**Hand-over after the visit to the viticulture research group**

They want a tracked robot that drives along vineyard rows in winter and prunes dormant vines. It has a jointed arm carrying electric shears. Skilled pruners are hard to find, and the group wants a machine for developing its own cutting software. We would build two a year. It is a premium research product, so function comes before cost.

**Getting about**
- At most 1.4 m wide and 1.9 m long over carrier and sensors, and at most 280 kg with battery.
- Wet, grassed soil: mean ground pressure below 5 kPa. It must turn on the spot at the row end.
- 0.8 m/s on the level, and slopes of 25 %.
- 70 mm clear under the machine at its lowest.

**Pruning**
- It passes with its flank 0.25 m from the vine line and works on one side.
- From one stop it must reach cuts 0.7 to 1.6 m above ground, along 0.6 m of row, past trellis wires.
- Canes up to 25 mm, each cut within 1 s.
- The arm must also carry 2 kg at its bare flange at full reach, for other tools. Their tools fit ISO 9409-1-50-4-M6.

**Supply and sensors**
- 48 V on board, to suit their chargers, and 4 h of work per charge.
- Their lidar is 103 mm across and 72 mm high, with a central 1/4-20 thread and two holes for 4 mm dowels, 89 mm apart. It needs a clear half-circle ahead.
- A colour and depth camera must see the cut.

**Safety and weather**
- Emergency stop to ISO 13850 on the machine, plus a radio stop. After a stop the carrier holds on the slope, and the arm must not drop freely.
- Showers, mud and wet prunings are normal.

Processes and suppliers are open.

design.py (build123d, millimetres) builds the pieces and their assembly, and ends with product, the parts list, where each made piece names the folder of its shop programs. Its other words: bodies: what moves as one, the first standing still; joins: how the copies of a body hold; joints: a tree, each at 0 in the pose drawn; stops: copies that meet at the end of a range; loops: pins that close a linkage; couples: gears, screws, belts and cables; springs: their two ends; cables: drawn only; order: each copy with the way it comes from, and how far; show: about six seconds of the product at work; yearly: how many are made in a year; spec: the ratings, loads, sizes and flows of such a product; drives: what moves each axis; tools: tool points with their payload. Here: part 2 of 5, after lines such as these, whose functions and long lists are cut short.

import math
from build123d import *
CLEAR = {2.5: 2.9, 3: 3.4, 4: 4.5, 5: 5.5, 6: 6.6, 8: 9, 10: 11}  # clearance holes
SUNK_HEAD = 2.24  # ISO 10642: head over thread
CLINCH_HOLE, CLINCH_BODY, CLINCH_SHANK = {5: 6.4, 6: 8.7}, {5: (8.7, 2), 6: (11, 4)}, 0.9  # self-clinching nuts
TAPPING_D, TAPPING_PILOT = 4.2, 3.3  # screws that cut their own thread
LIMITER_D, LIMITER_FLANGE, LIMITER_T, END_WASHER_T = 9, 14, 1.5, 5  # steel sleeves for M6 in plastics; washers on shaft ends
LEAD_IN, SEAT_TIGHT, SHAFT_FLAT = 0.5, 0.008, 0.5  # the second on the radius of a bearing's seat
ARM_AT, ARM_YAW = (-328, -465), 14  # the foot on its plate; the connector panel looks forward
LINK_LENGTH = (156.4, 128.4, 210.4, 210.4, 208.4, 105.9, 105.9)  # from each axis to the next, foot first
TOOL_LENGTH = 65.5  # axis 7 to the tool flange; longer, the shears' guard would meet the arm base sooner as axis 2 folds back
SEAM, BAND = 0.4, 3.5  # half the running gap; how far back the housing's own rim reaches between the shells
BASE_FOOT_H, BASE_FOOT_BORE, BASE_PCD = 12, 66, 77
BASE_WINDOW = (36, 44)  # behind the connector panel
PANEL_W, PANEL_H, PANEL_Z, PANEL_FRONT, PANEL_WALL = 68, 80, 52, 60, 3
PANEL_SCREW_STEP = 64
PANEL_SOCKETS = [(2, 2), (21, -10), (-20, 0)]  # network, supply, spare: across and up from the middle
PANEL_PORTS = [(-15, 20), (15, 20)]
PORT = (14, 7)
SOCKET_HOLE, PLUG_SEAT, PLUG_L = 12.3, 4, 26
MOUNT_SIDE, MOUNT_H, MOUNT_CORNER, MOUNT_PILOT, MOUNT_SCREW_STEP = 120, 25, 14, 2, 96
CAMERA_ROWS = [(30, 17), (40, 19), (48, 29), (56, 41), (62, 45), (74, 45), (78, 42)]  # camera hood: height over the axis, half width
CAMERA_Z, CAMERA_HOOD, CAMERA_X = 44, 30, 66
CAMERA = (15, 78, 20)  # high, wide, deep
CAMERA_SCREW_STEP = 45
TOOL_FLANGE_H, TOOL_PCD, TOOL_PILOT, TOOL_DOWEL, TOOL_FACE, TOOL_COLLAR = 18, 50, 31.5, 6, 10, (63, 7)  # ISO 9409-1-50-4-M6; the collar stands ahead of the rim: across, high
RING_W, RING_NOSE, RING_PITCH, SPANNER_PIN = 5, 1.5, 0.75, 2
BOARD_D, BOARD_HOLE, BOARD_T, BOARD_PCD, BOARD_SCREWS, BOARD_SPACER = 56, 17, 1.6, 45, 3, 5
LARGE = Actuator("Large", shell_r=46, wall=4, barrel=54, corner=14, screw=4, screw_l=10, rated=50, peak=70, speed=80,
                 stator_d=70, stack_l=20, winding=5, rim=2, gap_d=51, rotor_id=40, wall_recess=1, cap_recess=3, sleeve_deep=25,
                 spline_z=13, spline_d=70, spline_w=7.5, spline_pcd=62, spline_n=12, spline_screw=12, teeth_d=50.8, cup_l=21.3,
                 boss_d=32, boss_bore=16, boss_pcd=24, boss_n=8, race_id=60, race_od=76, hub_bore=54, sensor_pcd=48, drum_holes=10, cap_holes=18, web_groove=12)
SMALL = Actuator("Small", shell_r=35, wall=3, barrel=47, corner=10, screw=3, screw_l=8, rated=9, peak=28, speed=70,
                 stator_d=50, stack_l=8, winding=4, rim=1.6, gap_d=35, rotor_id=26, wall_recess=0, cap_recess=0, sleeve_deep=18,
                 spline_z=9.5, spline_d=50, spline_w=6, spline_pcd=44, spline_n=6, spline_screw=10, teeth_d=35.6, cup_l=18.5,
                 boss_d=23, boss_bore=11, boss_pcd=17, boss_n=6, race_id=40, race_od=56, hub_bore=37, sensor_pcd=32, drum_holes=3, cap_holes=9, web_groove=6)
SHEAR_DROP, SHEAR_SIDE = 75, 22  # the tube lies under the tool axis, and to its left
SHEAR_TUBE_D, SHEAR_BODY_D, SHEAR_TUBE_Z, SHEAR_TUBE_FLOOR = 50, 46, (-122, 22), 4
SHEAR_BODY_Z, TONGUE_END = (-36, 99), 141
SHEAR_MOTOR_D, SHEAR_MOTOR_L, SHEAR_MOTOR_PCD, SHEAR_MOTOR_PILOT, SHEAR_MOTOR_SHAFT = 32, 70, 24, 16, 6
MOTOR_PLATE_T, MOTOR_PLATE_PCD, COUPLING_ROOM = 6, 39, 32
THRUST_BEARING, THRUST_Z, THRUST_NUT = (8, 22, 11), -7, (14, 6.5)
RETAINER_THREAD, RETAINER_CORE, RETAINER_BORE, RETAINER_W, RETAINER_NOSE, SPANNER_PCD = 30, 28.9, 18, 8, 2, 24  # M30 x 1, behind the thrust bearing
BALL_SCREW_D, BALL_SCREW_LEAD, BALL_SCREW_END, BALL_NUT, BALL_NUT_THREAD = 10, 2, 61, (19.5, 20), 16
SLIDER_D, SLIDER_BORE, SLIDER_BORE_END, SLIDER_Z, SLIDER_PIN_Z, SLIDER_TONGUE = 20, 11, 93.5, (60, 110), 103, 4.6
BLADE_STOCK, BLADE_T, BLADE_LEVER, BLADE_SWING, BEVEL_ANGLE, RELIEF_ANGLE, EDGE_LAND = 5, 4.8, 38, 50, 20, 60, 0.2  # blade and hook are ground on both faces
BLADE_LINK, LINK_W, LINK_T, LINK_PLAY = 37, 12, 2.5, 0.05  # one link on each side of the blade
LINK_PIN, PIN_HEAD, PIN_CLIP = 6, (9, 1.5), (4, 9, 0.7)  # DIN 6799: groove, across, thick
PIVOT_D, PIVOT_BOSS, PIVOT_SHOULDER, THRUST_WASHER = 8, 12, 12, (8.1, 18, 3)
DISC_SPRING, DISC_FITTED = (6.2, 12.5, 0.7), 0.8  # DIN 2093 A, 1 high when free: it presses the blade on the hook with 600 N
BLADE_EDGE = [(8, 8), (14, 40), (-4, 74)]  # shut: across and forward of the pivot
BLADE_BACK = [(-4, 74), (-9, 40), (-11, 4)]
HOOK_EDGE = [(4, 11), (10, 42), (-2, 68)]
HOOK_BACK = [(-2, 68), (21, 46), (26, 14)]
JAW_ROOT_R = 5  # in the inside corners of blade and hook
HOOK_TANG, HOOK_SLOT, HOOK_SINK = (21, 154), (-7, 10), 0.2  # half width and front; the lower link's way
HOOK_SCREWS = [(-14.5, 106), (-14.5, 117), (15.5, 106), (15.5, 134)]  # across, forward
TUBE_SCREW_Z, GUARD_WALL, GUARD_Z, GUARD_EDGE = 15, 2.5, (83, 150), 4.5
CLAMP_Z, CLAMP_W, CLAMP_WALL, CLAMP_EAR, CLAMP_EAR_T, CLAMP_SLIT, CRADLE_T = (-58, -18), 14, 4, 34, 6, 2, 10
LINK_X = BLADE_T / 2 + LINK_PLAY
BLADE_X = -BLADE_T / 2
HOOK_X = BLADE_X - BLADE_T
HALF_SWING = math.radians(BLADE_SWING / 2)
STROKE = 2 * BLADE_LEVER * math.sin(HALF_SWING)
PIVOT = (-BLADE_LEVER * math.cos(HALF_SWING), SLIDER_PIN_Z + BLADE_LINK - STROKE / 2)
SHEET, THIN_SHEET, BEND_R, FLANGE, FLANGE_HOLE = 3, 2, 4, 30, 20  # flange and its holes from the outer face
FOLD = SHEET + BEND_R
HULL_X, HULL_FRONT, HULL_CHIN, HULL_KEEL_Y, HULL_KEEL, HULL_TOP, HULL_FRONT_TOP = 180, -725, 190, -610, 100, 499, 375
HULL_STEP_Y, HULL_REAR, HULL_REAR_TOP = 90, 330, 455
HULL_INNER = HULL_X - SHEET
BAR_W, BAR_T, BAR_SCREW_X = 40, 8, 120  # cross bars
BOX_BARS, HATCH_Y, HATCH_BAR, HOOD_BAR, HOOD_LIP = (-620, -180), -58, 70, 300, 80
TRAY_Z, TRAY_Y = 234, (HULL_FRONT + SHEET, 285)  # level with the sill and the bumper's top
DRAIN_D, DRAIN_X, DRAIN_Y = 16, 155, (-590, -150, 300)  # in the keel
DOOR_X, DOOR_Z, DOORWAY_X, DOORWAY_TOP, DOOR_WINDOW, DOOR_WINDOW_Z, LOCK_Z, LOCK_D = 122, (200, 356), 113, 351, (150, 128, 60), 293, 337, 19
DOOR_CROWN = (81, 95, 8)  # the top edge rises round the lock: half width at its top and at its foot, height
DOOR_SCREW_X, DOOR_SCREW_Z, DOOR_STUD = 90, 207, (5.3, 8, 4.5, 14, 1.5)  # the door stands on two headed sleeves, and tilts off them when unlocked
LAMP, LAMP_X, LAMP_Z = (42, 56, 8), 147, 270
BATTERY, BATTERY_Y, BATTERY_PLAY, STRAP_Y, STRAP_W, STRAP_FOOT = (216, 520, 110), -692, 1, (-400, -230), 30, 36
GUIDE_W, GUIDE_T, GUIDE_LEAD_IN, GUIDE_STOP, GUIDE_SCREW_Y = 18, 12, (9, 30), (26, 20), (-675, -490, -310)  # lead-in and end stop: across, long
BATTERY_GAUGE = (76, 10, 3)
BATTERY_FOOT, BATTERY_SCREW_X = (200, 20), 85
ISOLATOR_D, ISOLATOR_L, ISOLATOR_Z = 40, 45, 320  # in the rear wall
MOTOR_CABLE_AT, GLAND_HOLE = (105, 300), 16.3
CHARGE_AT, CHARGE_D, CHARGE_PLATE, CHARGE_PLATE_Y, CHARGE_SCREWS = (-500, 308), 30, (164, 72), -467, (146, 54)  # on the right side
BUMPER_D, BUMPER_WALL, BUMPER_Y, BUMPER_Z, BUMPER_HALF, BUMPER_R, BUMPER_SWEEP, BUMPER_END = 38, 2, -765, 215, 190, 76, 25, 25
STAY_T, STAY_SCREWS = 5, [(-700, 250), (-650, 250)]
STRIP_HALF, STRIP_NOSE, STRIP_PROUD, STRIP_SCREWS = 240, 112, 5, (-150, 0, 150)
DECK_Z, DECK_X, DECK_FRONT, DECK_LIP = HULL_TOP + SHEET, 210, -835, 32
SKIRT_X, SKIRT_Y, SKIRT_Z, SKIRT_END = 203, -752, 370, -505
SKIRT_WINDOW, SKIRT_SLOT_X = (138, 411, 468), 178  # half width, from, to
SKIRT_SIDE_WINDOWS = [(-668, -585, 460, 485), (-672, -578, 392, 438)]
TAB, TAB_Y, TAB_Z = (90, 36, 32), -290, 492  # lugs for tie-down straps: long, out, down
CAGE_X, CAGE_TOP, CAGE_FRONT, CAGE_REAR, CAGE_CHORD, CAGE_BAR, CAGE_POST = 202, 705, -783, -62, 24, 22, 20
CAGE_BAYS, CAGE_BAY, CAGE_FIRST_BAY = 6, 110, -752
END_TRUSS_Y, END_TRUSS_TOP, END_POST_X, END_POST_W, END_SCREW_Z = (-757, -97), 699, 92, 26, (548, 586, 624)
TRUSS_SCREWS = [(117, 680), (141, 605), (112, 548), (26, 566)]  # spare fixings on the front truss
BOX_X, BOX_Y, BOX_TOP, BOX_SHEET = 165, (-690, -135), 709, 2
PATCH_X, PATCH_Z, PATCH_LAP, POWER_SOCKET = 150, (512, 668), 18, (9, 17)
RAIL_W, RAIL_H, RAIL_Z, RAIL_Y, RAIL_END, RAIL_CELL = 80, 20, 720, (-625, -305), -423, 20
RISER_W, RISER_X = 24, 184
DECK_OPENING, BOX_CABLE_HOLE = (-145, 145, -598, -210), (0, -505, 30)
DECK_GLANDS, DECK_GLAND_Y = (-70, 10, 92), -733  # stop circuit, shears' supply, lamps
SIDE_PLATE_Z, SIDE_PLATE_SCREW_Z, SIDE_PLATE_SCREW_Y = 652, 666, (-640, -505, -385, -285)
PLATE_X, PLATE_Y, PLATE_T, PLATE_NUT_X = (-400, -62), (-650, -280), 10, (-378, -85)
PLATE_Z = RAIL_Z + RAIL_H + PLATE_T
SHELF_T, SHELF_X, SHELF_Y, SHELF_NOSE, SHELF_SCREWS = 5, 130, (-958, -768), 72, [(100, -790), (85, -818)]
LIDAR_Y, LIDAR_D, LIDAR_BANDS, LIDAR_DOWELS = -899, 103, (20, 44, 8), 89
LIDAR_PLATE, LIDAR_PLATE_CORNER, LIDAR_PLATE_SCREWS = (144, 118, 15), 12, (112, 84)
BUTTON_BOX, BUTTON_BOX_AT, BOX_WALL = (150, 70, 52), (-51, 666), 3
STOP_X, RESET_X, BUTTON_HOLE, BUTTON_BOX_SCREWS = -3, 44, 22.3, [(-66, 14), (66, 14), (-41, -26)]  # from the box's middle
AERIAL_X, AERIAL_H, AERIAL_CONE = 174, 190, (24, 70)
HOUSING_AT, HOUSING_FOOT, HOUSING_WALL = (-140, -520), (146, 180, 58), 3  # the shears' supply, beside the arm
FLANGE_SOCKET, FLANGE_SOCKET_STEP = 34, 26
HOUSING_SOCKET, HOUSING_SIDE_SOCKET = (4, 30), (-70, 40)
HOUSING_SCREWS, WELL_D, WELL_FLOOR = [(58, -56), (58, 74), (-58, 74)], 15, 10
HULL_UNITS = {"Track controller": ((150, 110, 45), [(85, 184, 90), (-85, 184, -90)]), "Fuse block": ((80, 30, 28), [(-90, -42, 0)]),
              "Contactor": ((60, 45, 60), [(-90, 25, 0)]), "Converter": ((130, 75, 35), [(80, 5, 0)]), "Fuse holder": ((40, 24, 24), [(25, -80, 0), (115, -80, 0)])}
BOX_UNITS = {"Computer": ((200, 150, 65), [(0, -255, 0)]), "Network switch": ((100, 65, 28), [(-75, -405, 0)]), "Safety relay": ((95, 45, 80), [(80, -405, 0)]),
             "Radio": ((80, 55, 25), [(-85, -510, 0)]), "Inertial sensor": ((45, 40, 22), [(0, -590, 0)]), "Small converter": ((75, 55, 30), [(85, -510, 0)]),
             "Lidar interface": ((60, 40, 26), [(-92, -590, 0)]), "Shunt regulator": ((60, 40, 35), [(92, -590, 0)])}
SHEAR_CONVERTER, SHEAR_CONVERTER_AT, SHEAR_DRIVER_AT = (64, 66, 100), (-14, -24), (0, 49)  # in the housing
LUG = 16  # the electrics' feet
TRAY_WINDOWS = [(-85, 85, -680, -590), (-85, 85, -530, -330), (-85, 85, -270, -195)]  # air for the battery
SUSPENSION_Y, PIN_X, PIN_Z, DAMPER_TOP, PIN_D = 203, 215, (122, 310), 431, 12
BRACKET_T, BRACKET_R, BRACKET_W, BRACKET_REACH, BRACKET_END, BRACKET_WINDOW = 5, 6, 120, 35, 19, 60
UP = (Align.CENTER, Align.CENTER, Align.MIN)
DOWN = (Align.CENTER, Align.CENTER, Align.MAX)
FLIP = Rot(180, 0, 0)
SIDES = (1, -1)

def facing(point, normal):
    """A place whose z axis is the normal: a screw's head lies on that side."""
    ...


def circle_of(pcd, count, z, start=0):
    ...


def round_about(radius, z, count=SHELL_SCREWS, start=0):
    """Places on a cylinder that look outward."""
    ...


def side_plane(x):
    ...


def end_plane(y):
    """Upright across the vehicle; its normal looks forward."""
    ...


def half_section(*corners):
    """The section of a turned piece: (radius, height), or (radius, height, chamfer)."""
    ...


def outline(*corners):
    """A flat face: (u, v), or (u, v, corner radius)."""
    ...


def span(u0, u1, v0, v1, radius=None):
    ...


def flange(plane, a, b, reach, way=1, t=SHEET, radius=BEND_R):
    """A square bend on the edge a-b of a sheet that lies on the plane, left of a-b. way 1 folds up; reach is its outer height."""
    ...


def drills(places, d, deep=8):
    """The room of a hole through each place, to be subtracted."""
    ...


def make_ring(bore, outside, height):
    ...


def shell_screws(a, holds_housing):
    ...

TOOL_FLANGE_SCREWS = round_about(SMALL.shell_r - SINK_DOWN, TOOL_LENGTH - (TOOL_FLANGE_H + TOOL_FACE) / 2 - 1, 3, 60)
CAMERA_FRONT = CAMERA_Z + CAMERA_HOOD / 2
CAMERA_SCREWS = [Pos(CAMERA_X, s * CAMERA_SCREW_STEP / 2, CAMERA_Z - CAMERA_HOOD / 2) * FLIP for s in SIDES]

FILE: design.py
def make_interface_shell():
    """The last link, with the camera's hood on its back."""
    a, top = SMALL, TOOL_LENGTH - TOOL_FACE
    with BuildPart() as shell:
        with BuildSketch(Plane.XY.offset(CAMERA_Z)):
            add(outline(*[(x, w, 3) for x, w in CAMERA_ROWS], *[(x, -w, 3) for x, w in CAMERA_ROWS[::-1]]).translate((-2, 0, 0)))
        extrude(amount=CAMERA_HOOD / 2, both=True)
        fillet(shell.faces().sort_by(Axis.Z)[0].edges(), 2.5)
        Cylinder(a.shell_r, top, align=UP)
        revolve(half_section((0, -1), (a.shell_r + 1, -1), (a.shell_r + 1, SEAM), (a.bore_r + LEAD_IN, SEAM), (a.bore_r, SEAM + LEAD_IN), (a.bore_r, top, 0.1),
                             (a.shell_r + 0.3, top), (a.shell_r + 0.3, top + 5), (0, top + 5)), Axis.Z, mode=Mode.SUBTRACT)
        with Locations((CAMERA_X, 0, CAMERA_FRONT)):
            Box(CAMERA[0] + 0.6, CAMERA[1] + 0.6, CAMERA[2], align=DOWN, mode=Mode.SUBTRACT)
        with Locations((CAMERA_X / 2 + 10, 0, CAMERA_Z - 2)):  # the camera's cable
            Box(CAMERA_X - 24, 16, 10, mode=Mode.SUBTRACT)
        with Locations(*shell_screws(a, False)[1:], *TOOL_FLANGE_SCREWS, *CAMERA_SCREWS):
            CounterSinkHole(CLEAR[3] / 2, 3 * SUNK_HEAD / 2, 12, 90)
    return shell.part


def make_camera():
    high, wide, deep = CAMERA
    with BuildPart() as camera:
        Box(high, wide, deep, align=DOWN)
        fillet(camera.edges().filter_by(Axis.Z), 2)
        with Locations(*[(0, y) for y in (-30, -12, 8, 30)]):  # two infrared lenses, the projector and the colour lens
            Hole(4, 1.5)
        with Locations((0, 0, -deep)), GridLocations(1, CAMERA_SCREW_STEP, 1, 2):
            Hole(3 / 2, 8)
    return camera.part


def make_tool_flange():
    """ISO 9409-1-50-4-M6; its face lies on z = 0."""
    a, (across, high) = SMALL, TOOL_COLLAR
    with BuildPart() as part:
        revolve(half_section((TOOL_PILOT / 2, -TOOL_FLANGE_H), (a.spigot_r, -TOOL_FLANGE_H, LEAD_IN), (a.spigot_r, -TOOL_FACE), (a.shell_r, -TOOL_FACE), (a.shell_r, -high, 1),
                             (across / 2 - 0.01, -high), (across / 2 - 0.01, 0, 1),
                             (TOOL_PILOT / 2, 0, LEAD_IN)), Axis.Z)
        with PolarLocations(TOOL_PCD / 2, 4, 45):
            Hole(6 / 2)
        with Locations((TOOL_PCD / 2, 0)):
            Hole(TOOL_DOWEL / 2 - 0.01)
        with Locations(*[Pos(0, 0, -TOOL_LENGTH) * spot for spot in TOOL_FLANGE_SCREWS]):
            Hole(3 / 2, 11)
    return part.part


# ================================================================ arm: base
BASE_SCREWS = [Pos(0, 0, LINK_LENGTH[0]) * FLIP * spot for spot in shell_screws(LARGE, True)]
PANEL_FACE = end_plane(-PANEL_FRONT).location * Pos(0, PANEL_Z)
PANEL_SCREWS = [PANEL_FACE * Pos(0, s * PANEL_SCREW_STEP / 2, -PANEL_WALL) for s in SIDES]
MOUNT_UP_SCREWS = [spot * FLIP for spot in circle_of(BASE_PCD, 4, -15, 45)]
MOUNT_DOWN_SCREWS = [Pos(x * MOUNT_SCREW_STEP / 2, y * MOUNT_SCREW_STEP / 2, -7) for x in SIDES for y in SIDES]
ARM_CONTROLLER, CONTROLLER_FEET = (30, 44, 82), [Pos(s * (30 + LUG) / 2, 0, SHEET) for s in SIDES]


def make_arm_base():
    a, top = LARGE, LINK_LENGTH[0] - BAND
    with BuildPart() as base:
        revolve(half_section((BASE_FOOT_BORE / 2, 0), (a.shell_r, 0, LEAD_IN), (a.shell_r, top), (a.bore_r, top, LEAD_IN), (a.bore_r, BASE_FOOT_H),
                             (BASE_FOOT_BORE / 2, BASE_FOOT_H)), Axis.Z)
        with PolarLocations(BASE_PCD / 2, 4, 45):
            Hole(6 / 2, BASE_FOOT_H)
        with BuildSketch(PANEL_FACE):
            RectangleRounded(*BASE_WINDOW, 6)
        extrude(amount=-PANEL_FRONT / 2, mode=Mode.SUBTRACT)
        with Locations(*PANEL_SCREWS):
            Hole(4 / 2, PANEL_FRONT / 2)
        with Locations(*BASE_SCREWS):
            CounterSinkHole(CLEAR[4] / 2, 4 * SUNK_HEAD / 2, 2 * a.wall, 90)
    return base.part


def make_connector_panel():
    with BuildPart() as panel:
        with BuildSketch(PANEL_FACE):
            RectangleRounded(PANEL_W, PANEL_H, 4)
        extrude(amount=-PANEL_FRONT / 2)
        with BuildSketch(PANEL_FACE * Pos(0, 0, -PANEL_WALL)):
            Rectangle(PANEL_W - 2 * PANEL_WALL, PANEL_H - 2 * PANEL_WALL)
            with GridLocations(1, PANEL_SCREW_STEP + 3, 1, 2):
                Rectangle(12, 15, mode=Mode.SUBTRACT)
        extrude(amount=-PANEL_FRONT / 2, mode=Mode.SUBTRACT)
        Cylinder(LARGE.shell_r, LINK_LENGTH[0], align=UP, mode=Mode.SUBTRACT)
        with Locations(*PANEL_SCREWS):
            CounterBoreHole(CLEAR[4] / 2, 3.8, 0.001, PANEL_FRONT / 2)
        with BuildSketch(PANEL_FACE):
            with Locations(*PANEL_SOCKETS):
                Circle(SOCKET_HOLE / 2)
            with Locations(*PANEL_PORTS):
                Rectangle(*PORT)
        extrude(amount=-PANEL_WALL, mode=Mode.SUBTRACT)
    return panel.part


def make_service_port():
    with BuildPart() as port:
        Box(PORT[0] + 2, PORT[1] + 2, 1, align=UP)
        Box(PORT[0] - 0.1, PORT[1] - 0.1, 9, align=DOWN)
        with Locations((0, 0, 1)):
            Box(PORT[0] - 2, PORT[1] - 2, 8, align=DOWN, mode=Mode.SUBTRACT)
    return port.part


def make_arm_mount():
    """The base stands in its recess, on z = 0."""
    with BuildPart() as mount:
        with BuildSketch(Plane.XY.offset(MOUNT_PILOT)):
            RectangleRounded(MOUNT_SIDE, MOUNT_SIDE, MOUNT_CORNER)
        extrude(amount=-MOUNT_H)
        Cylinder(LARGE.shell_r + 0.1, MOUNT_PILOT, align=UP, mode=Mode.SUBTRACT)
        for spot in MOUNT_UP_SCREWS + MOUNT_DOWN_SCREWS:
            with Locations(spot):
                Hole(CLEAR[6] / 2, MOUNT_H)
                Cylinder(5.5, MOUNT_H, align=UP, mode=Mode.SUBTRACT)
        with Locations(*CONTROLLER_FEET):
            Hole(5 / 2, 2 * MOUNT_H)
    return mount.part


# ================================================================ shears
TUBE_SCREWS = round_about(SHEAR_TUBE_D / 2, TUBE_SCREW_Z, 3, 60)
GUARD_SCREWS = [Rot(0, 0, 35 * s) * Pos(SHEAR_BODY_D / 2 + GUARD_WALL, 0, GUARD_Z[0] + 8) * Rot(0, 90, 0) for s in SIDES]
HOOK_SCREW_SPOTS = [facing((BLADE_X - HOOK_SINK, y, z), (1, 0, 0)) for y, z in HOOK_SCREWS]
TOOL_GLAND = Pos(0, 0, SHEAR_TUBE_Z[0]) * FLIP
MOTOR_FACE = SHEAR_BODY_Z[0] - MOTOR_PLATE_T
TAIL = (BLADE_LEVER * math.cos(HALF_SWING), -STROKE / 2)  # the blade's tail pin when shut, from the pivot
CLAMP_SCREWS = [facing((-CLAMP_SLIT / 2 - CLAMP_EAR_T, CLAMP_EAR, z), (-1, 0, 0)) for z in CLAMP_Z]
RETAINER_Z = (THRUST_Z - RETAINER_W, THRUST_Z - RETAINER_NOSE)  # its thread
SLIDER_SHOULDER = SLIDER_PIN_Z - LINK_W / 2 - 0.5
PIN_GRIP = 2 * (LINK_X + LINK_T) + LINK_PLAY  # from a link pin's head to its clip


def make_shear_body():
    """Thrust bearing and its retaining ring behind, the slider's bore in front, and a tongue for the hook."""
    r, (rear, front), seat_end = SHEAR_BODY_D / 2 - 0.025, SHEAR_BODY_Z, THRUST_Z + THRUST_BEARING[2]
    seat, mouth, major, core = THRUST_BEARING[1] / 2 - SEAT_TIGHT, THRUST_Z + 1.5, RETAINER_THREAD / 2, RETAINER_CORE / 2
    with BuildPart() as body:
        revolve(half_section((COUPLING_ROOM / 2, rear, LEAD_IN), (r, rear, LEAD_IN), (r, TONGUE_END, 1), (SLIDER_D / 2, TONGUE_END), (SLIDER_D / 2, seat_end), (seat, seat_end),
                             (seat, mouth, LEAD_IN), (core, mouth), (core, RETAINER_Z[1]), (major, RETAINER_Z[1]), (major, RETAINER_Z[0]), (COUPLING_ROOM / 2, RETAINER_Z[0])), Axis.Z)
        with Locations((HOOK_X, 0, front)):
            Box(SHEAR_BODY_D, SHEAR_BODY_D, TONGUE_END, align=(Align.MIN, Align.CENTER, Align.MIN), mode=Mode.SUBTRACT)
        with Locations(*circle_of(MOTOR_PLATE_PCD, 4, rear, 45)):
            Hole(3 / 2, 10)
        with Locations(*TUBE_SCREWS, *GUARD_SCREWS):
            Hole(3 / 2, 11)
        with Locations(*HOOK_SCREW_SPOTS):
            Hole(4 / 2, SHEAR_BODY_D / 2)
    return body.part


def make_retaining_ring():
    """Clamps the thrust bearing's outer ring, and takes the thrust when the blade opens."""
    (rear, front), bore, nose = RETAINER_Z, RETAINER_BORE / 2, THRUST_BEARING[1] / 2 + 1
    with BuildPart() as ring:
        revolve(half_section((bore, rear, 0.3), (RETAINER_THREAD / 2, rear), (RETAINER_THREAD / 2, front), (nose, front), (nose, THRUST_Z), (bore, THRUST_Z)), Axis.Z)
        with Locations(*circle_of(SPANNER_PCD, 2, rear)):  # for a pin spanner
            Hole(SPANNER_PIN / 2, 3)
    return ring.part


def make_shear_tube():
    r, bore, (rear, front) = SHEAR_TUBE_D / 2, SHEAR_BODY_D / 2, SHEAR_TUBE_Z
    with BuildPart() as tube:
        revolve(half_section((SOCKET_HOLE / 2, rear), (r, rear, 5), (r, front, LEAD_IN), (bore, front, 0.3), (bore, rear + 8), (bore - 4, rear + SHEAR_TUBE_FLOOR),
                             (SOCKET_HOLE / 2, rear + SHEAR_TUBE_FLOOR)), Axis.Z)
        with Locations(*TUBE_SCREWS):
            Hole(CLEAR[3] / 2, 4)
    return tube.part


def make_motor_plate():
    rear, r = SHEAR_BODY_Z[0], SHEAR_BODY_D / 2 - 0.1
    with BuildPart() as plate:
        revolve(half_section((SHEAR_MOTOR_PILOT / 2, MOTOR_FACE, 0.3), (r, MOTOR_FACE, 0.3), (r, rear), (COUPLING_ROOM / 2 - 0.025, rear),
                             (COUPLING_ROOM / 2 - 0.025, rear + 2), (SHEAR_MOTOR_PILOT / 2, rear + 2)), Axis.Z)
        with PolarLocations(MOTOR_PLATE_PCD / 2, 4, 45):
            Hole(CLEAR[3] / 2)
        with PolarLocations(SHEAR_MOTOR_PCD / 2, 4):
            Hole(CLEAR[3] / 2)
    return plate.part


def make_shear_motor():
    with BuildPart() as case:
        revolve(half_section((0, -SHEAR_MOTOR_L), (SHEAR_MOTOR_D / 2, -SHEAR_MOTOR_L, 1), (SHEAR_MOTOR_D / 2, 0), (SHEAR_MOTOR_PILOT / 2 - 0.02, 0),
                             (SHEAR_MOTOR_PILOT / 2 - 0.02, 2), (SHEAR_MOTOR_SHAFT / 2 + 0.03, 2), (SHEAR_MOTOR_SHAFT / 2 + 0.03, -15), (0, -15)), Axis.Z)
        with PolarLocations(SHEAR_MOTOR_PCD / 2, 4):
            Hole(3 / 2, 6)
    return case.part


def flatted(d, z0, z1):
    """A shaft end with a flat."""
    with BuildPart() as end:
        with BuildSketch(Plane.XY.offset(z0)):
            Circle(d / 2)
            with Locations((d / 2 - SHAFT_FLAT, 0)):
                Rectangle(d, d, align=(Align.MIN, Align.CENTER), mode=Mode.SUBTRACT)
        extrude(amount=z1 - z0)
    return end.part


def make_shear_motor_shaft():
    with BuildPart() as shaft:
        with Locations((0, 0, 4)):
            Cylinder(SHEAR_MOTOR_SHAFT / 2, 19, align=DOWN)
        add(flatted(SHEAR_MOTOR_SHAFT, 4, 18))
    return shaft.part


def make_coupling():
    with BuildPart() as coupling:
        Cylinder(7.5, 17, align=UP)
        add(flatted(SHEAR_MOTOR_SHAFT, 0, 17), mode=Mode.SUBTRACT)
    return coupling.part


def make_ball_screw():
    collar, journal, rear = THRUST_Z + THRUST_BEARING[2], THRUST_BEARING[0] / 2, THRUST_Z - THRUST_NUT[1] - 0.5
    with BuildPart() as screw:
        revolve(half_section((0, rear), (journal, rear), (journal, collar), (6, collar), (6, collar + 3), (BALL_SCREW_D / 2, collar + 3),
                             (BALL_SCREW_D / 2, BALL_SCREW_END, LEAD_IN), (0, BALL_SCREW_END)), Axis.Z)
        add(flatted(SHEAR_MOTOR_SHAFT, rear - 8, rear))
    return screw.part


def make_ball_nut():
    with BuildPart() as nut:
        Cylinder(BALL_NUT[0] / 2, BALL_NUT[1], align=DOWN)
        Cylinder(BALL_NUT_THREAD / 2, 7.5, align=UP)
        Hole(BALL_SCREW_D / 2 + 0.03)
    return nut.part


def make_slider():
    """Hollow for the ball screw's end; its tongue lies between the two links."""
    r, (rear, front), bore = SLIDER_D / 2 - 0.025, SLIDER_Z, SLIDER_BORE / 2
    with BuildPart() as slider:
        revolve(half_section((BALL_NUT_THREAD / 2, rear), (r, rear, LEAD_IN), (r, front, LEAD_IN), (0, front), (0, SLIDER_BORE_END), (bore, SLIDER_BORE_END), (bore, rear + 12),
                             (BALL_NUT_THREAD / 2, rear + 12)), Axis.Z)
        with Locations((0, 0, SLIDER_SHOULDER)), GridLocations(SLIDER_TONGUE + SLIDER_D, 1, 2, 1):
            Box(SLIDER_D, SLIDER_D, SLIDER_D, align=UP, mode=Mode.SUBTRACT)
        with Locations(facing((0, 0, SLIDER_PIN_Z), (1, 0, 0))):
            Hole(LINK_PIN / 2, SLIDER_D)
    return slider.part


def make_blade_link():
    with BuildPart() as link:
        with BuildSketch():
            SlotCenterPoint((0, BLADE_LINK / 2), (0, BLADE_LINK), LINK_W)
            with Locations((0, 0), (0, BLADE_LINK)):
                Circle(LINK_PIN / 2, mode=Mode.SUBTRACT)
        extrude(amount=LINK_T)
    return link.part


def make_link_pin():
    """Its head lies on z = 0."""
    r, (across, high), (groove, _, clip) = LINK_PIN / 2 - 0.02, PIN_HEAD, PIN_CLIP
    past = PIN_GRIP + clip + 0.05
    with BuildPart() as pin:
        revolve(half_section((0, -past - 1.2), (r, -past - 1.2, 0.3), (r, -past), (groove / 2, -past), (groove / 2, -PIN_GRIP), (r, -PIN_GRIP), (r, 0),
                             (across / 2, 0), (across / 2, high, 0.3), (0, high)), Axis.Z)
    return pin.part


def make_pin_clip():
    groove, across, thick = PIN_CLIP
    with BuildPart() as clip:
        add(make_ring(groove, across, thick))
        Box(across, 0.84 * groove, thick, align=(Align.MAX, Align.CENTER, Align.MIN), mode=Mode.SUBTRACT)
    return clip.part


def make_disc_spring():
    """As fitted; its outer edge stands on z = 0."""
    bore, across, thick = DISC_SPRING
    with BuildPart() as disc:
        revolve(half_section((across / 2, 0), (across / 2, thick), (bore / 2, DISC_FITTED), (bore / 2, DISC_FITTED - thick)), Axis.Z)
    return disc.part


def crescent(edge, back):
    with BuildSketch() as shape:
        with BuildLine():
            ThreePointArc(*edge)
            ThreePointArc(*back)
            Polyline(back[-1], (0, 0), edge[0])
        make_face()
    return shape.sketch


def on_boss(corner):
    return math.isclose(math.hypot(corner.X, corner.Y), PIVOT_BOSS, abs_tol=0.01)


def blade_outline():
    with BuildSketch() as shape:
        add(crescent(BLADE_EDGE, BLADE_BACK))
        Circle(PIVOT_BOSS)
        SlotCenterPoint((TAIL[0] / 2, TAIL[1] / 2), TAIL, 16)
        fillet(vertices().filter_by(on_boss), JAW_ROOT_R)
    return shape.sketch


def bevel(points, z, inward, rise):
    """What the wheel takes off a curved edge: from the height z on the edge, it goes so far into the metal while it rises."""
    edge = Edge.make_three_point_arc(*points)
    spoke = edge.position_at(0.1) - edge.arc_center
    with BuildPart() as waste:
        with BuildSketch(Plane(origin=edge.arc_center, x_dir=spoke, z_dir=spoke.cross(Vector(0, 0, 1)))):
            add(outline((edge.radius + 1.1 * inward, z + 1.1 * rise), (edge.radius - 0.1 * inward, z - 0.1 * rise), (edge.radius - 0.1 * inward, z + 1.1 * rise)))
        revolve(axis=Axis(edge.arc_center, (0, 0, 1)), revolution_arc=75)
    return waste.part


def make_blade():
    """Flat toward the hook, bevelled on top along its convex edge."""
    waste = bevel(BLADE_EDGE, EDGE_LAND, -BLADE_T / math.tan(math.radians(BEVEL_ANGLE)), BLADE_T)
    with BuildPart() as blade:
        extrude(blade_outline(), BLADE_T, dir=(0, 0, 1))
        add(waste, mode=Mode.SUBTRACT)
        Hole(PIVOT_D / 2)
        with Locations(TAIL):
            Hole(LINK_PIN / 2)
    return blade.part


def make_hook():
    """The fixed jaw, relieved under its edge. Its tang lies on the body's tongue and butts on the body; the end of its slot stops the opening blade."""
    (half, front), rear, on_body = HOOK_TANG, SHEAR_BODY_Z[1], Pos(-PIVOT[0], -PIVOT[1])
    waste = bevel(HOOK_EDGE, BLADE_T - EDGE_LAND, BLADE_T / math.tan(math.radians(RELIEF_ANGLE)), -BLADE_T)
    with BuildPart() as hook:
        with BuildSketch():
            add(crescent(HOOK_EDGE, HOOK_BACK))
            fillet(vertices().sort_by(Axis.Y)[-1], 1)
            Circle(PIVOT_BOSS)
            add(on_body * outline(PIVOT, (PIVOT[0], PIVOT[1] - 10), (-half, rear), (half, rear), (half, front, 8), (-15, front)))
            fillet([vertices().sort_by_distance(root)[0] for root in (HOOK_EDGE[0], HOOK_BACK[-1], (0, -PIVOT_BOSS))], JAW_ROOT_R)
            add(on_body * span(*HOOK_SLOT, rear - 10, SLIDER_PIN_Z + BLADE_LINK + LINK_W / 2 + 0.5, 5), mode=Mode.SUBTRACT)
        extrude(amount=BLADE_T, dir=(0, 0, 1))
        add(waste, mode=Mode.SUBTRACT)
        Hole(PIVOT_D / 2)
        with Locations(*[on_body * Pos(y, z, BLADE_T) for y, z in HOOK_SCREWS]):
            CounterSinkHole(CLEAR[4] / 2, 4 * SUNK_HEAD / 2 + HOOK_SINK, BLADE_T, 90)
    return hook.part


def make_shear_guard():
    r, (rear, front) = SHEAR_BODY_D / 2, GUARD_Z
    with BuildPart() as guard:
        revolve(half_section((r, rear), (r + GUARD_WALL, rear, 1), (r + GUARD_WALL, front, 6), (0, front), (0, front - GUARD_WALL), (r, front - GUARD_WALL, 4.5)), Axis.Z)
        split(bisect_by=Plane.YZ.offset(GUARD_EDGE))
        with Locations(*GUARD_SCREWS):
            Hole(CLEAR[3] / 2, 5)
    return guard.part


def make_cradle():
    """Bolts to the tool flange and reaches back under the wrist."""
    rear = CLAMP_Z[0] - CLAMP_W / 2
    with BuildPart() as cradle:
        with BuildSketch():
            with Locations((SHEAR_DROP, SHEAR_SIDE)):
                Circle(SMALL.shell_r)
            add(outline((12, -22), (SHEAR_DROP + 4, SHEAR_SIDE - SMALL.shell_r + 1), (SHEAR_DROP, SHEAR_SIDE + SMALL.shell_r - 1), (30, SHEAR_SIDE + 22, 12), (12, 22)))
        extrude(amount=CRADLE_T)
        extrude(outline((12, -22), (37, -18, 4), (37, 18, 4), (12, 22)), rear, dir=(0, 0, 1))
        with BuildSketch(*[Plane.XY.offset(z) for z in CLAMP_Z]):  # two slit collars
            Circle(SHEAR_TUBE_D / 2 + CLAMP_WALL)
            Rectangle(CLAMP_SLIT + 2 * CLAMP_EAR_T, CLAMP_EAR + 6, align=(Align.CENTER, Align.MIN))
            Rectangle(CLAMP_SLIT, CLAMP_EAR + 6, align=(Align.CENTER, Align.MIN), mode=Mode.SUBTRACT)
        extrude(amount=CLAMP_W / 2, both=True)
        Hole(SHEAR_TUBE_D / 2)
        add(drills(CLAMP_SCREWS, CLEAR[4], 20), mode=Mode.SUBTRACT)
        with Locations((SHEAR_DROP, SHEAR_SIDE)):
            Cylinder(TOOL_PILOT / 2 - 0.1, 4, align=DOWN)
            with PolarLocations(TOOL_PCD / 2, 4, 45):
                Hole(LIMITER_D / 2 + 0.1, CRADLE_T)
            with Locations((TOOL_PCD / 2, 0)):
                Hole(TOOL_DOWEL / 2 + 0.1, CRADLE_T)
    return cradle.part


# ================================================================ hull, drawn in the vehicle's frame
TOP, FRONT, BELOW = (0, 0, 1), (0, -1, 0), (0, 0, -1)

DOOR_SCREWS = [facing((s * DOOR_SCREW_X, HULL_FRONT - DOOR_STUD[2], DOOR_SCREW_Z), FRONT) for s in SIDES]
GUIDE_X, BATTERY_REAR = BATTERY[0] / 2 + BATTERY_PLAY, BATTERY_Y + BATTERY[1]
GUIDE_HOLES = [(GUIDE_X + GUIDE_W / 2, y) for y in GUIDE_SCREW_Y] + [(GUIDE_X - GUIDE_STOP[0] / 2, BATTERY_REAR + GUIDE_STOP[1] / 2)]
GUIDE_SCREWS = [Pos(s * x, y, TRAY_Z + GUIDE_T) for s in SIDES for x, y in GUIDE_HOLES]
STRAP_X = GUIDE_X + GUIDE_W + 1
STRAP_SCREWS = [Pos(s * (STRAP_X + STRAP_FOOT - 13), y, TRAY_Z + SHEET) for y in STRAP_Y for s in SIDES]
CHARGE_FACE = side_plane(HULL_X + THIN_SHEET).location
CHARGE_SOCKET = CHARGE_FACE * Pos(*CHARGE_AT)
CHARGE_SPOTS = [CHARGE_FACE * Pos(CHARGE_PLATE_Y + s * CHARGE_SCREWS[0] / 2, CHARGE_AT[1] + t * CHARGE_SCREWS[1] / 2) for s in SIDES for t in SIDES]
BATTERY_SCREWS = [Pos(s * BATTERY_SCREW_X, BATTERY_Y - BATTERY_FOOT[1] / 2, TRAY_Z + SHEET) for s in SIDES]
ISOLATOR = facing((0, HULL_REAR - 5, ISOLATOR_Z), (0, 1, 0))
STRIP_Z = BUMPER_Z - BUMPER_D / 2 - SHEET
STRIP_SPOTS = [facing((x, BUMPER_Y, STRIP_Z), BELOW) for x in STRIP_SCREWS]


def bar_screws(y, z):
    return [Pos(s * BAR_SCREW_X, y, z) for s in SIDES]


def unit_places(units, z):
    """(name, place, its two screws) of each electrical unit."""
    return [(name, spot, [spot * Pos(s * (size[0] + LUG) / 2, 0, SHEET) for s in SIDES])
            for name, (size, spots) in units.items() for spot in [Pos(x, y, z) * Rot(0, 0, turn) for x, y, turn in spots]]


TRAY_SCREWS = STRAP_SCREWS + BATTERY_SCREWS + GUIDE_SCREWS + [screw for _, _, screws in unit_places(HULL_UNITS, TRAY_Z) for screw in screws]
TRAY_NUTS = [Pos(spot.position.X, spot.position.Y, TRAY_Z - THIN_SHEET) * FLIP for spot in TRAY_SCREWS]


def strip(*points, t=SHEET, radius=BEND_R):
    """The section of a bent sheet that lies left of the line through the points."""
    line = [Vector(p) for p in points]
    ways = [(b - a).normalized() for a, b in zip(line, line[1:])]
    right, left = [], []
    for here, before, after in zip(line, ways[:1] + ways, ways + ways[-1:]):
        across = here + Vector(0, 0, 1).cross(before + after) * (t / (1 + before.dot(after)))
        turn = before.cross(after).Z
        bends = [[], []] if abs(turn) < 1e-6 else [[radius + t], [radius]][::1 if turn > 0 else -1]
        right.append((here.X, here.Y, *bends[0]))
        left.append((across.X, across.Y, *bends[1]))
    return outline(*right, *left[::-1])


def make_hull_side():
    with BuildPart() as side:
        with BuildSketch(Plane.YZ):
            add(outline((HULL_FRONT + SHEET, HULL_CHIN - 5), (HULL_KEEL_Y - 2, HULL_KEEL - 5, 20), (HULL_REAR, HULL_KEEL - 5, 8), (HULL_REAR, HULL_REAR_TOP),
                        (HULL_STEP_Y, HULL_REAR_TOP, 4), (HULL_STEP_Y, HULL_TOP), (HULL_FRONT + SHEET, HULL_TOP)))
            with Locations(MOTOR_CABLE_AT):
                Circle(GLAND_HOLE / 2, mode=Mode.SUBTRACT)
            with Locations(*STAY_SCREWS):
                Circle(CLINCH_HOLE[6] / 2, mode=Mode.SUBTRACT)
        extrude(amount=SHEET)
    return side.part


def make_hull_socket_side():
    """The right side, with the charge socket's holes."""
    plain = make_hull_side()
    with BuildPart() as side:
        add(Pos(HULL_INNER, 0) * plain)
        add(drills([CHARGE_SOCKET], CHARGE_D + 0.4) + drills(CHARGE_SPOTS, CLINCH_HOLE[5]), mode=Mode.SUBTRACT)
    return side.part


def make_socket_plate():
    with BuildPart() as plate:
        with BuildSketch(CHARGE_FACE):
            with Locations((CHARGE_PLATE_Y, CHARGE_AT[1])):
                RectangleRounded(*CHARGE_PLATE, 5)
        extrude(amount=-THIN_SHEET)
        add(drills([CHARGE_SOCKET], CHARGE_D + 0.4) + drills(CHARGE_SPOTS, CLEAR[5]), mode=Mode.SUBTRACT)
    return plate.part


def make_hull_belly():
    """Chin, keel and rear wall"""
    with BuildPart() as belly:
        extrude(Plane.YZ * strip((HULL_FRONT + SHEET + 0.2, HULL_CHIN), (HULL_KEEL_Y, HULL_KEEL), (HULL_REAR - 5, HULL_KEEL), (HULL_REAR - 5, HULL_REAR_TOP - 1), t=THIN_SHEET),
                HULL_INNER, both=True)
        add(drills([ISOLATOR], ISOLATOR_D + 0.4) + drills([Pos(s * DRAIN_X, y, HULL_KEEL) for s in SIDES for y in DRAIN_Y], DRAIN_D), mode=Mode.SUBTRACT)
    return belly.part


def make_hull_front():
    with BuildPart() as wall:
        with BuildSketch(end_plane(HULL_FRONT + SHEET)):
            add(span(-HULL_X, HULL_X, HULL_CHIN - 5, HULL_FRONT_TOP, 2))
            add(span(-DOORWAY_X, DOORWAY_X, TRAY_Z, DOORWAY_TOP, 3), mode=Mode.SUBTRACT)
            with Locations(*[(s * LAMP_X, LAMP_Z) for s in SIDES]):
                Circle(SOCKET_HOLE / 2, mode=Mode.SUBTRACT)
        extrude(amount=SHEET)
        add(drills(DOOR_SCREWS, CLINCH_HOLE[5]), mode=Mode.SUBTRACT)
    return wall.part


def make_battery_door():
    (top, bottom, high), (crown, foot, rise), notch = DOOR_WINDOW, DOOR_CROWN, DOOR_STUD[1] + 0.4
    half = [(DOOR_X, DOOR_Z[0], 5), (DOOR_X, DOOR_Z[1], 5), (foot, DOOR_Z[1], 5), (crown, DOOR_Z[1] + rise, 5)]
    with BuildPart() as door:
        with BuildSketch(end_plane(HULL_FRONT)):
            add(outline(*half, *[(-x, z, r) for x, z, r in half[::-1]]))
            add(outline(*[(s * w / 2, DOOR_WINDOW_Z + h / 2, 8) for s, w, h in ((-1, bottom, -high), (1, bottom, -high), (1, top, high), (-1, top, high))]), mode=Mode.SUBTRACT)
            with Locations((0, LOCK_Z)):
                Circle(LOCK_D / 2 + 0.15, mode=Mode.SUBTRACT)
            with Locations(*[(s * DOOR_SCREW_X, DOOR_SCREW_Z + DOOR_STUD[1] / 2 - 2 * notch) for s in SIDES]):
                SlotOverall(4 * notch, notch, rotation=90, mode=Mode.SUBTRACT)
        extrude(amount=SHEET)
    return door.part


def make_lock_barrel():
    with BuildPart() as barrel:
        revolve(half_section((0, -12), (4, -12), (4, -2 * SHEET), (LOCK_D / 2, -2 * SHEET), (LOCK_D / 2, 0), (11.5, 0), (11.5, 3, 1.5), (0, 3)), Axis.Z)
        with Locations((0, 0, 3)):
            Box(2, 9, 5, align=DOWN, mode=Mode.SUBTRACT)
    return barrel.part


def make_lock_cam():
    with BuildPart() as cam:
        with BuildSketch():
            SlotCenterPoint((0, 11), (0, 22), 18)
        extrude(amount=-2)
        Cylinder(7, 6, align=DOWN)
        Hole(4.05)
    return cam.part


def make_isolator():
    with BuildPart() as body:
        revolve(half_section((0, -ISOLATOR_L), (ISOLATOR_D / 2, -ISOLATOR_L, 1), (ISOLATOR_D / 2, 0), (28, 0), (28, 5, 1.5), (6.05, 5), (6.05, -10), (0, -10)), Axis.Z)
        with Locations(*[(s * 10, 0, -ISOLATOR_L) for s in SIDES]):
            Cylinder(4, 10, align=DOWN)  # terminal studs
    return body.part


def make_isolator_knob():
    with BuildPart() as knob:
        revolve(half_section((0, -9.9), (6, -9.9), (6, 5.1), (20, 5.1), (20, 10, 2), (0, 10)), Axis.Z)
        with BuildSketch(Plane.XY.offset(10)):
            SlotOverall(35, 10)
        extrude(amount=12)
    return knob.part


def make_lamp():
    with BuildPart() as lamp:
        with BuildSketch():
            RectangleRounded(*LAMP[:2], 4)
        extrude(amount=LAMP[2])
        with Locations((0, 0.3 * LAMP[1], LAMP[2])):
            Box(LAMP[0] - 8, 0.25 * LAMP[1], 5, align=DOWN, mode=Mode.SUBTRACT)
        Cylinder(6, 10, align=DOWN)
    return lamp.part


def make_tray():
    """Carries battery and power electrics"""
    with BuildPart() as tray:
        with BuildSketch(Plane.XY.offset(TRAY_Z)):
            add(span(-HULL_INNER, HULL_INNER, *TRAY_Y))
            add([span(*window, 15) for window in TRAY_WINDOWS], mode=Mode.SUBTRACT)
        extrude(amount=-THIN_SHEET)
        add(drills(TRAY_NUTS, CLINCH_HOLE[5]), mode=Mode.SUBTRACT)
    return tray.part


def make_cross_bar():
    with BuildPart() as bar:
        Box(2 * HULL_INNER, BAR_W, BAR_T, align=DOWN)
        with Locations(*bar_screws(0, 0)):
            Hole(6 / 2)
    return bar.part


def make_battery():
    """Slides in through the door, behind whose window its handle shows, and is screwed down by its front foot."""
    wide, long, high = BATTERY
    with BuildPart() as pack:
        Box(wide, long, high, align=(Align.CENTER, Align.MIN, Align.MIN))
        fillet(pack.edges().filter_by(Axis.Y), 6)
        with BuildSketch(Plane.XY.offset(0.4 * high)):
            add(strip((-50, 0), (-50, -26), (50, -26), (50, 0), t=8, radius=5))
        extrude(amount=14)
        with Locations(*[facing((s * 38, -26, 0.4 * high + 7), FRONT) for s in SIDES]):
            Cylinder(5, 3, align=UP)
        with Locations((0, -BATTERY_GAUGE[2] / 2, 0.22 * high)):  # the charge gauge
            Box(BATTERY_GAUGE[0], BATTERY_GAUGE[2], BATTERY_GAUGE[1])
        with Locations(*[(s * 60, long, 0.7 * high) for s in SIDES]):
            Box(24, 20, 20)  # plug terminals
        Box(*BATTERY_FOOT, SHEET, align=(Align.CENTER, Align.MAX, Align.MIN))
        with Locations((0, -BATTERY_FOOT[1] / 2)), GridLocations(2 * BATTERY_SCREW_X, 1, 2, 1):
            Hole(CLEAR[5] / 2)
    return pack.part


def make_battery_guide():
    """Flared at the door, and hooked behind the battery as its end stop"""
    (flare, lead), (stop_w, stop_l), front, outer = GUIDE_LEAD_IN, GUIDE_STOP, TRAY_Y[0] + 1, GUIDE_X + GUIDE_W
    with BuildPart() as guide:
        with BuildSketch():
            add(outline((GUIDE_X + flare, front), (outer, front), (outer, BATTERY_REAR + stop_l, 5), (GUIDE_X - stop_w, BATTERY_REAR + stop_l, 5), (GUIDE_X - stop_w, BATTERY_REAR, 2),
                        (GUIDE_X, BATTERY_REAR, 0.8), (GUIDE_X, front + lead, 30)))
            with Locations(*GUIDE_HOLES):
                Circle(CLEAR[5] / 2, mode=Mode.SUBTRACT)
        extrude(amount=GUIDE_T / 2, both=True)
    return guide.part


def make_battery_strap():
    """A hoop over the battery and its guides, which holds it down"""
    half, top, foot = STRAP_X, BATTERY[2] + BATTERY_PLAY, STRAP_X + STRAP_FOOT
    with BuildPart() as strap:
        extrude(Plane.XZ * strip((-foot, 0), (-half, 0), (-half, top), (half, top), (half, 0), (foot, 0)), STRAP_W / 2, both=True)
        add(drills([Pos(spot.position.X, 0) for spot in STRAP_SCREWS[:2]], CLEAR[5]), mode=Mode.SUBTRACT)
    return strap.part


def make_rear_hood():
    top, half, front, rear = Plane.XY.offset(HULL_REAR_TOP), DECK_X - FOLD - 6, HULL_STEP_Y + FOLD + 1, HULL_REAR
    with BuildPart() as hood:
        extrude(top * span(-half, half, front, rear), SHEET)
        add(flange(top, (-half + 2, front), (half - 2, front), HULL_TOP - HULL_REAR_TOP))
        add(flange(top, (half - 2, rear), (-half + 2, rear), HOOD_LIP, -1))
        start = SUSPENSION_Y + BRACKET_W / 2 + 25
        add([flange(top, (half, start), (half, rear - 2), HOOD_LIP, -1), flange(top, (-half, rear - 2), (-half, start), HOOD_LIP, -1)])
        add(drills(bar_screws(HOOD_BAR, HULL_REAR_TOP), CLEAR[6]), mode=Mode.SUBTRACT)
    return hood.part


def bumper_end(side):
    """Looks out of the tube's end."""
    centre = Pos(side * BUMPER_HALF, BUMPER_Y + BUMPER_R, BUMPER_Z)
    return centre * Rot(0, 0, side * BUMPER_SWEEP) * facing((side * BUMPER_END, -BUMPER_R, 0), (side, 0, 0))


def make_bumper():
    with BuildPart() as bumper:
        with BuildLine() as path:
            Line((-BUMPER_HALF, BUMPER_Y, BUMPER_Z), (BUMPER_HALF, BUMPER_Y, BUMPER_Z))
            for side in SIDES:
                end = bumper_end(side)
                bend_end = (end * Pos(0, 0, -BUMPER_END)).position
                TangentArc((side * BUMPER_HALF, BUMPER_Y, BUMPER_Z), bend_end, tangent=(side, 0, 0))
                Line(bend_end, end.position)
        with BuildSketch(bumper_end(1)):
            Circle(BUMPER_D / 2)
            Circle(BUMPER_D / 2 - BUMPER_WALL, mode=Mode.SUBTRACT)
        sweep(path=path.wire())
        add(drills(STRIP_SPOTS, TAPPING_PILOT), mode=Mode.SUBTRACT)
    return bumper.part


def make_bumper_plug():
    with BuildPart() as plug:
        Cylinder(BUMPER_D / 2, 12, align=UP)
        fillet(plug.edges().sort_by(Axis.Z)[-1], 11)
        Cylinder(BUMPER_D / 2 - BUMPER_WALL + 0.3, 14, align=DOWN)
        Cylinder(BUMPER_D / 2 - 2 * BUMPER_WALL, 14, align=DOWN, mode=Mode.SUBTRACT)
    return plug.part


def make_bumper_stay():
    rear, top = STAY_SCREWS[-1][0] + 15, STAY_SCREWS[0][1] + 15
    with BuildPart() as stay:
        with BuildSketch(Plane.YZ):
            add(outline((BUMPER_Y + 4, BUMPER_Z - 16), (rear, BUMPER_Z - 16, 8), (rear, top, 8), (HULL_FRONT + 8, top, 8), (HULL_FRONT - 8, BUMPER_Z + 16, 8), (BUMPER_Y + 4, BUMPER_Z + 16)))
            with Locations((BUMPER_Y, BUMPER_Z)):
                Circle(BUMPER_D / 2, mode=Mode.SUBTRACT)
            with Locations(*STAY_SCREWS):
                Circle(CLEAR[6] / 2, mode=Mode.SUBTRACT)
        extrude(amount=STAY_T)
    return stay.part


def make_bumper_strip():
    edge, rear = BUMPER_Y - BUMPER_D / 2 - STRIP_PROUD, BUMPER_Y + 14
    half = [(STRIP_NOSE - 6, edge - 6, 3), (STRIP_NOSE, edge, 3), (BUMPER_HALF + 15, edge, 40), (STRIP_HALF + 12, edge + 22, 4), (STRIP_HALF, rear + 8, 4), (BUMPER_HALF, rear, 20)]
    with BuildPart() as plate:
        extrude(Pos(0, 0, STRIP_Z) * outline(*half, *[(-x, y, r) for x, y, r in half[::-1]]), SHEET)
        add(drills(STRIP_SPOTS, CLEAR[4]), mode=Mode.SUBTRACT)
    return plate.part


# ================================================================ deck and cage
SHELF_SPOTS = [Pos(s * x, y, DECK_Z + SHELF_T) for x, y in SHELF_SCREWS for s in SIDES]
LIDAR_Z = DECK_Z + SHELF_T + LIDAR_PLATE[2]
LIDAR_PLATE_SPOTS = [Pos(s * LIDAR_PLATE_SCREWS[0] / 2, LIDAR_Y + t * LIDAR_PLATE_SCREWS[1] / 2, LIDAR_Z) for s in SIDES for t in SIDES]
END_TRUSSES = [Pos(0, END_TRUSS_Y[0]), Pos(0, END_TRUSS_Y[1]) * Rot(0, 0, 180)]
END_SCREWS = [facing((s * CAGE_X, -FLANGE_HOLE - SHEET, z), (s, 0, 0)) for s in SIDES for z in END_SCREW_Z]  # on an end truss
TRUSS_SPOTS = [facing((x, -SHEET, z), FRONT) for x, z in TRUSS_SCREWS]
DECK_GLAND_SPOTS = [Pos(x, DECK_GLAND_Y, DECK_Z) for x in DECK_GLANDS]
SIDE_PLATE_SPOTS = [facing((CAGE_X + SHEET, y, SIDE_PLATE_SCREW_Z), (1, 0, 0)) for y in SIDE_PLATE_SCREW_Y]
RAIL_END_SPOTS = [facing((CAGE_X + SHEET, y + s * 1.5 * RAIL_CELL, RAIL_Z + RAIL_H / 2), (1, 0, 0)) for y in RAIL_Y for s in SIDES]
BUTTON_FACE = end_plane(-SHEET - BUTTON_BOX[2]).location * Pos(*BUTTON_BOX_AT)  # on the front truss
BUTTON_BACK = BUTTON_FACE * Pos(0, 0, -BUTTON_BOX[2])
BUTTON_BOX_SPOTS = [BUTTON_FACE * Pos(u, v, -BUTTON_BOX[2] - SHEET) * FLIP for u, v in BUTTON_BOX_SCREWS]
BUTTON_GLAND = BUTTON_FACE * facing((-BUTTON_BOX[0] / 2, -6, -BUTTON_BOX[2] / 2), (-1, 0, 0))
AERIAL_SPOT = Pos(AERIAL_X, FLANGE_HOLE - SHEET, END_TRUSS_TOP)
LID_SPOTS = [Pos(s * BAR_SCREW_X, y, BOX_TOP + BOX_SHEET) for y in (BOX_Y[0] + FLANGE_HOLE, BOX_Y[1] - FLANGE_HOLE) for s in SIDES]
PATCH_FACE = end_plane(BOX_Y[0] - BOX_SHEET).location
PATCH_SPOTS = [PATCH_FACE * Pos(s * (PATCH_X - 8), z) for s in SIDES for z in (PATCH_Z[0] + 8, PATCH_Z[1] - 8)]
PLATE_NUT_SPOTS = [Pos(x, y, PLATE_Z) for x in PLATE_NUT_X for y in (RAIL_Y[0] - RAIL_CELL / 2, RAIL_Y[1] + RAIL_CELL / 2)]
MOUNT = Pos(*ARM_AT, PLATE_Z + MOUNT_H - MOUNT_PILOT) * Rot(0, 0, ARM_YAW)
HOUSING = Pos(*HOUSING_AT, PLATE_Z)
HOUSING_SPOTS = [Pos(x, y, WELL_FLOOR) for x, y in HOUSING_SCREWS]
HOUSING_UNITS = {"Shear converter": (SHEAR_CONVERTER, [(HOUSING_AT[0] + SHEAR_CONVERTER_AT[0], HOUSING_AT[1] + SHEAR_CONVERTER_AT[1], 0)])}
HOUSING_OUTLETS = [end_plane(-HOUSING_FOOT[1] / 2).location * Pos(*HOUSING_SOCKET), facing((-HOUSING_FOOT[0] / 2, *HOUSING_SIDE_SOCKET), (-1, 0, 0))]  # control, motor
OUTLET_SCREWS = [HOUSING_OUTLETS[0] * Pos(s * FLANGE_SOCKET_STEP / 2, t * FLANGE_SOCKET_STEP / 2, 2) for s in SIDES for t in SIDES]
SHEAR_DRIVER = HOUSING * Pos(*SHEAR_DRIVER_AT, BOARD_SPACER)


def make_deck():
    under, half = Plane.XY.offset(HULL_TOP), DECK_X - FOLD
    with BuildPart() as deck:
        with BuildSketch(under):
            add(outline((-half, DECK_FRONT, 3), (half, DECK_FRONT, 3), (half, HATCH_Y - 1), (-half, HATCH_Y - 1)))
            add(span(*DECK_OPENING, 20), mode=Mode.SUBTRACT)
        extrude(amount=SHEET)
        add([flange(under, (half, SKIRT_END + 5), (half, HATCH_Y - 1), DECK_LIP, -1), flange(under, (-half, HATCH_Y - 1), (-half, SKIRT_END + 5), DECK_LIP, -1)])
        add(drills([spot for y in BOX_BARS for spot in bar_screws(y, DECK_Z)], CLEAR[6]), mode=Mode.SUBTRACT)
        add(drills(SHELF_SPOTS, CLINCH_HOLE[5], 10) + drills(DECK_GLAND_SPOTS, GLAND_HOLE), mode=Mode.SUBTRACT)
    return deck.part


def make_hatch():
    """Over the fuse block and the contactor, behind the battery's plugs"""
    with BuildPart() as hatch:
        extrude(end_plane(HULL_STEP_Y) * strip((DECK_X, DECK_Z - DECK_LIP), (DECK_X, DECK_Z), (-DECK_X, DECK_Z), (-DECK_X, DECK_Z - DECK_LIP)), HULL_STEP_Y - HATCH_Y, dir=FRONT)
        add(drills(bar_screws(HATCH_BAR, DECK_Z), CLEAR[6]), mode=Mode.SUBTRACT)
    return hatch.part


def make_skirt():
    half, low, high = SKIRT_WINDOW
    with BuildPart() as skirt:
        extrude(Pos(0, 0, SKIRT_Z) * strip((-SKIRT_X, SKIRT_END), (-SKIRT_X, SKIRT_Y), (SKIRT_X, SKIRT_Y), (SKIRT_X, SKIRT_END), radius=6), HULL_TOP - SKIRT_Z)
        with BuildSketch(end_plane(SKIRT_Y)):
            add(outline((-half, low, 4), (-70, low, 20), (-45, low - 10, 20), (45, low - 10, 20), (70, low, 20), (half, low, 4), (half, high, 4), (-half, high, 4)))
            for side in SIDES:
                with Locations((side * SKIRT_SLOT_X, high - 13)):
                    SlotOverall(32, 7, rotation=90)
                with Locations(*[(side * SKIRT_SLOT_X, z) for z in (low - 9, low + 11)]):
                    Circle(7 / 2)
        extrude(amount=-SHEET, mode=Mode.SUBTRACT)
        with BuildSketch(Plane.YZ):
            add([span(*window, 5) for window in SKIRT_SIDE_WINDOWS])
        extrude(amount=SKIRT_X, both=True, mode=Mode.SUBTRACT)
    return skirt.part


def make_strap_lug():
    """For tying the robot down; it is no lifting point."""
    long, out, down = TAB
    with BuildPart() as tab:
        extrude(Plane.YZ * strip((long / 2, -down), (long / 2, 0), (-long / 2, 0), (-long / 2, -down)), out)
        with BuildSketch():
            with Locations((out / 2, 0)):
                SlotOverall(long / 2, 14, rotation=90)
        extrude(amount=-SHEET, mode=Mode.SUBTRACT)
    return tab.part


def braced(u0, u1, v0, v1, rising):
    """The two windows of a bay with one diagonal."""
    with BuildSketch() as windows:
        add(span(u0, u1, v0, v1))
        with Locations(((u0 + u1) / 2, (v0 + v1) / 2)):
            Rectangle(2 * (v1 - v0), CAGE_BAR - 4, rotation=math.degrees(math.atan2((v1 - v0) * rising, u1 - u0)), mode=Mode.SUBTRACT)
        fillet(windows.vertices(), 3)
    return windows.sketch


def side_truss(side):
    web, top = side_plane(CAGE_X - SHEET), CAGE_TOP - FOLD
    foot, head = Vector(DECK_FRONT + FOLD, DECK_Z), Vector(CAGE_FRONT + FOLD, top)
    with BuildPart() as truss:
        with BuildSketch(web):
            add(outline(tuple(foot)[:2], (CAGE_REAR, DECK_Z), (CAGE_REAR, top), tuple(head)[:2]))
            for bay in range(CAGE_BAYS):
                y = CAGE_FIRST_BAY + bay * CAGE_BAY
                under_plate = SIDE_PLATE_SCREW_Y[0] - CAGE_BAY / 2 < y < SIDE_PLATE_SCREW_Y[-1]
                add(braced(y, y + CAGE_BAY - CAGE_POST, DECK_Z + CAGE_CHORD, SIDE_PLATE_Z if under_plate else top - CAGE_CHORD, (-1) ** (bay + 1)), mode=Mode.SUBTRACT)
        extrude(amount=SHEET)
        add(flange(web, (CAGE_REAR - 2, top), (END_TRUSS_Y[0] + 37, top), FLANGE, -1))
        add(flange(web, tuple(head + (foot - head) * 0.02)[:2], tuple(foot + (head - foot) * 0.03)[:2], CAGE_POST, -1))
        add(drills([end * spot for end in END_TRUSSES for spot in END_SCREWS], CLEAR[5]), mode=Mode.SUBTRACT)
        add(drills([Pos(RISER_X, y, CAGE_TOP) for y in RAIL_Y] + (SIDE_PLATE_SPOTS if side > 0 else []), CLINCH_HOLE[5]), mode=Mode.SUBTRACT)
    return truss.part


def make_right_truss():
    return side_truss(1)


def make_left_truss():
    with BuildPart() as truss:
        mirror(side_truss(-1), Plane.YZ)
    return truss.part


def make_end_truss():
    """Front and rear are alike; its web stands in front of y = 0."""
    web, half, top = end_plane(0), CAGE_X - SHEET - FOLD, END_TRUSS_TOP - FOLD
    low, high, post = DECK_Z + CAGE_CHORD + 2, top - CAGE_BAR, END_POST_X - END_POST_W / 2
    with BuildPart() as truss:
        with BuildSketch(web):
            add(span(-half, half, DECK_Z, top))
            for side in SIDES:
                add(braced(*sorted((side * (post + END_POST_W), side * (half - CAGE_POST))), low, high, side), mode=Mode.SUBTRACT)
                add(outline((side * CAGE_BAR, low, 3), (side * post, low, 3), (side * post, high - 36, 3)), mode=Mode.SUBTRACT)
            add(outline((0, low + 18, 3), (post - 8, high, 3), (8 - post, high, 3)), mode=Mode.SUBTRACT)
        extrude(amount=SHEET)
        z0, z1 = END_SCREW_Z[0] - 16, END_SCREW_Z[-1] + 14
        add([flange(web, (half, z0), (half, z1), FLANGE + SHEET), flange(web, (-half, z1), (-half, z0), FLANGE + SHEET)])
        add(flange(web, (half - 2, top), (2 - half, top), FLANGE + 2 * SHEET, -1))
        add(drills(END_SCREWS + TRUSS_SPOTS, CLINCH_HOLE[5]) + drills(BUTTON_BOX_SPOTS, CLEAR[4]) + drills([AERIAL_SPOT], CLEAR[6]), mode=Mode.SUBTRACT)
    return truss.part


def make_box_tub():
    with BuildPart() as tub:
        extrude(end_plane(BOX_Y[1]) * strip((-BOX_X, BOX_TOP), (-BOX_X, DECK_Z), (BOX_X, DECK_Z), (BOX_X, BOX_TOP), t=BOX_SHEET), BOX_Y[1] - BOX_Y[0])
        add(drills([spot for y in BOX_BARS for spot in bar_screws(y, DECK_Z)], CLEAR[6]) + drills([Pos(*BOX_CABLE_HOLE[:2], DECK_Z)], BOX_CABLE_HOLE[2]), mode=Mode.SUBTRACT)
        add(drills([screw for _, _, screws in unit_places(BOX_UNITS, DECK_Z + BOX_SHEET) for screw in screws], CLINCH_HOLE[5]), mode=Mode.SUBTRACT)
    return tub.part
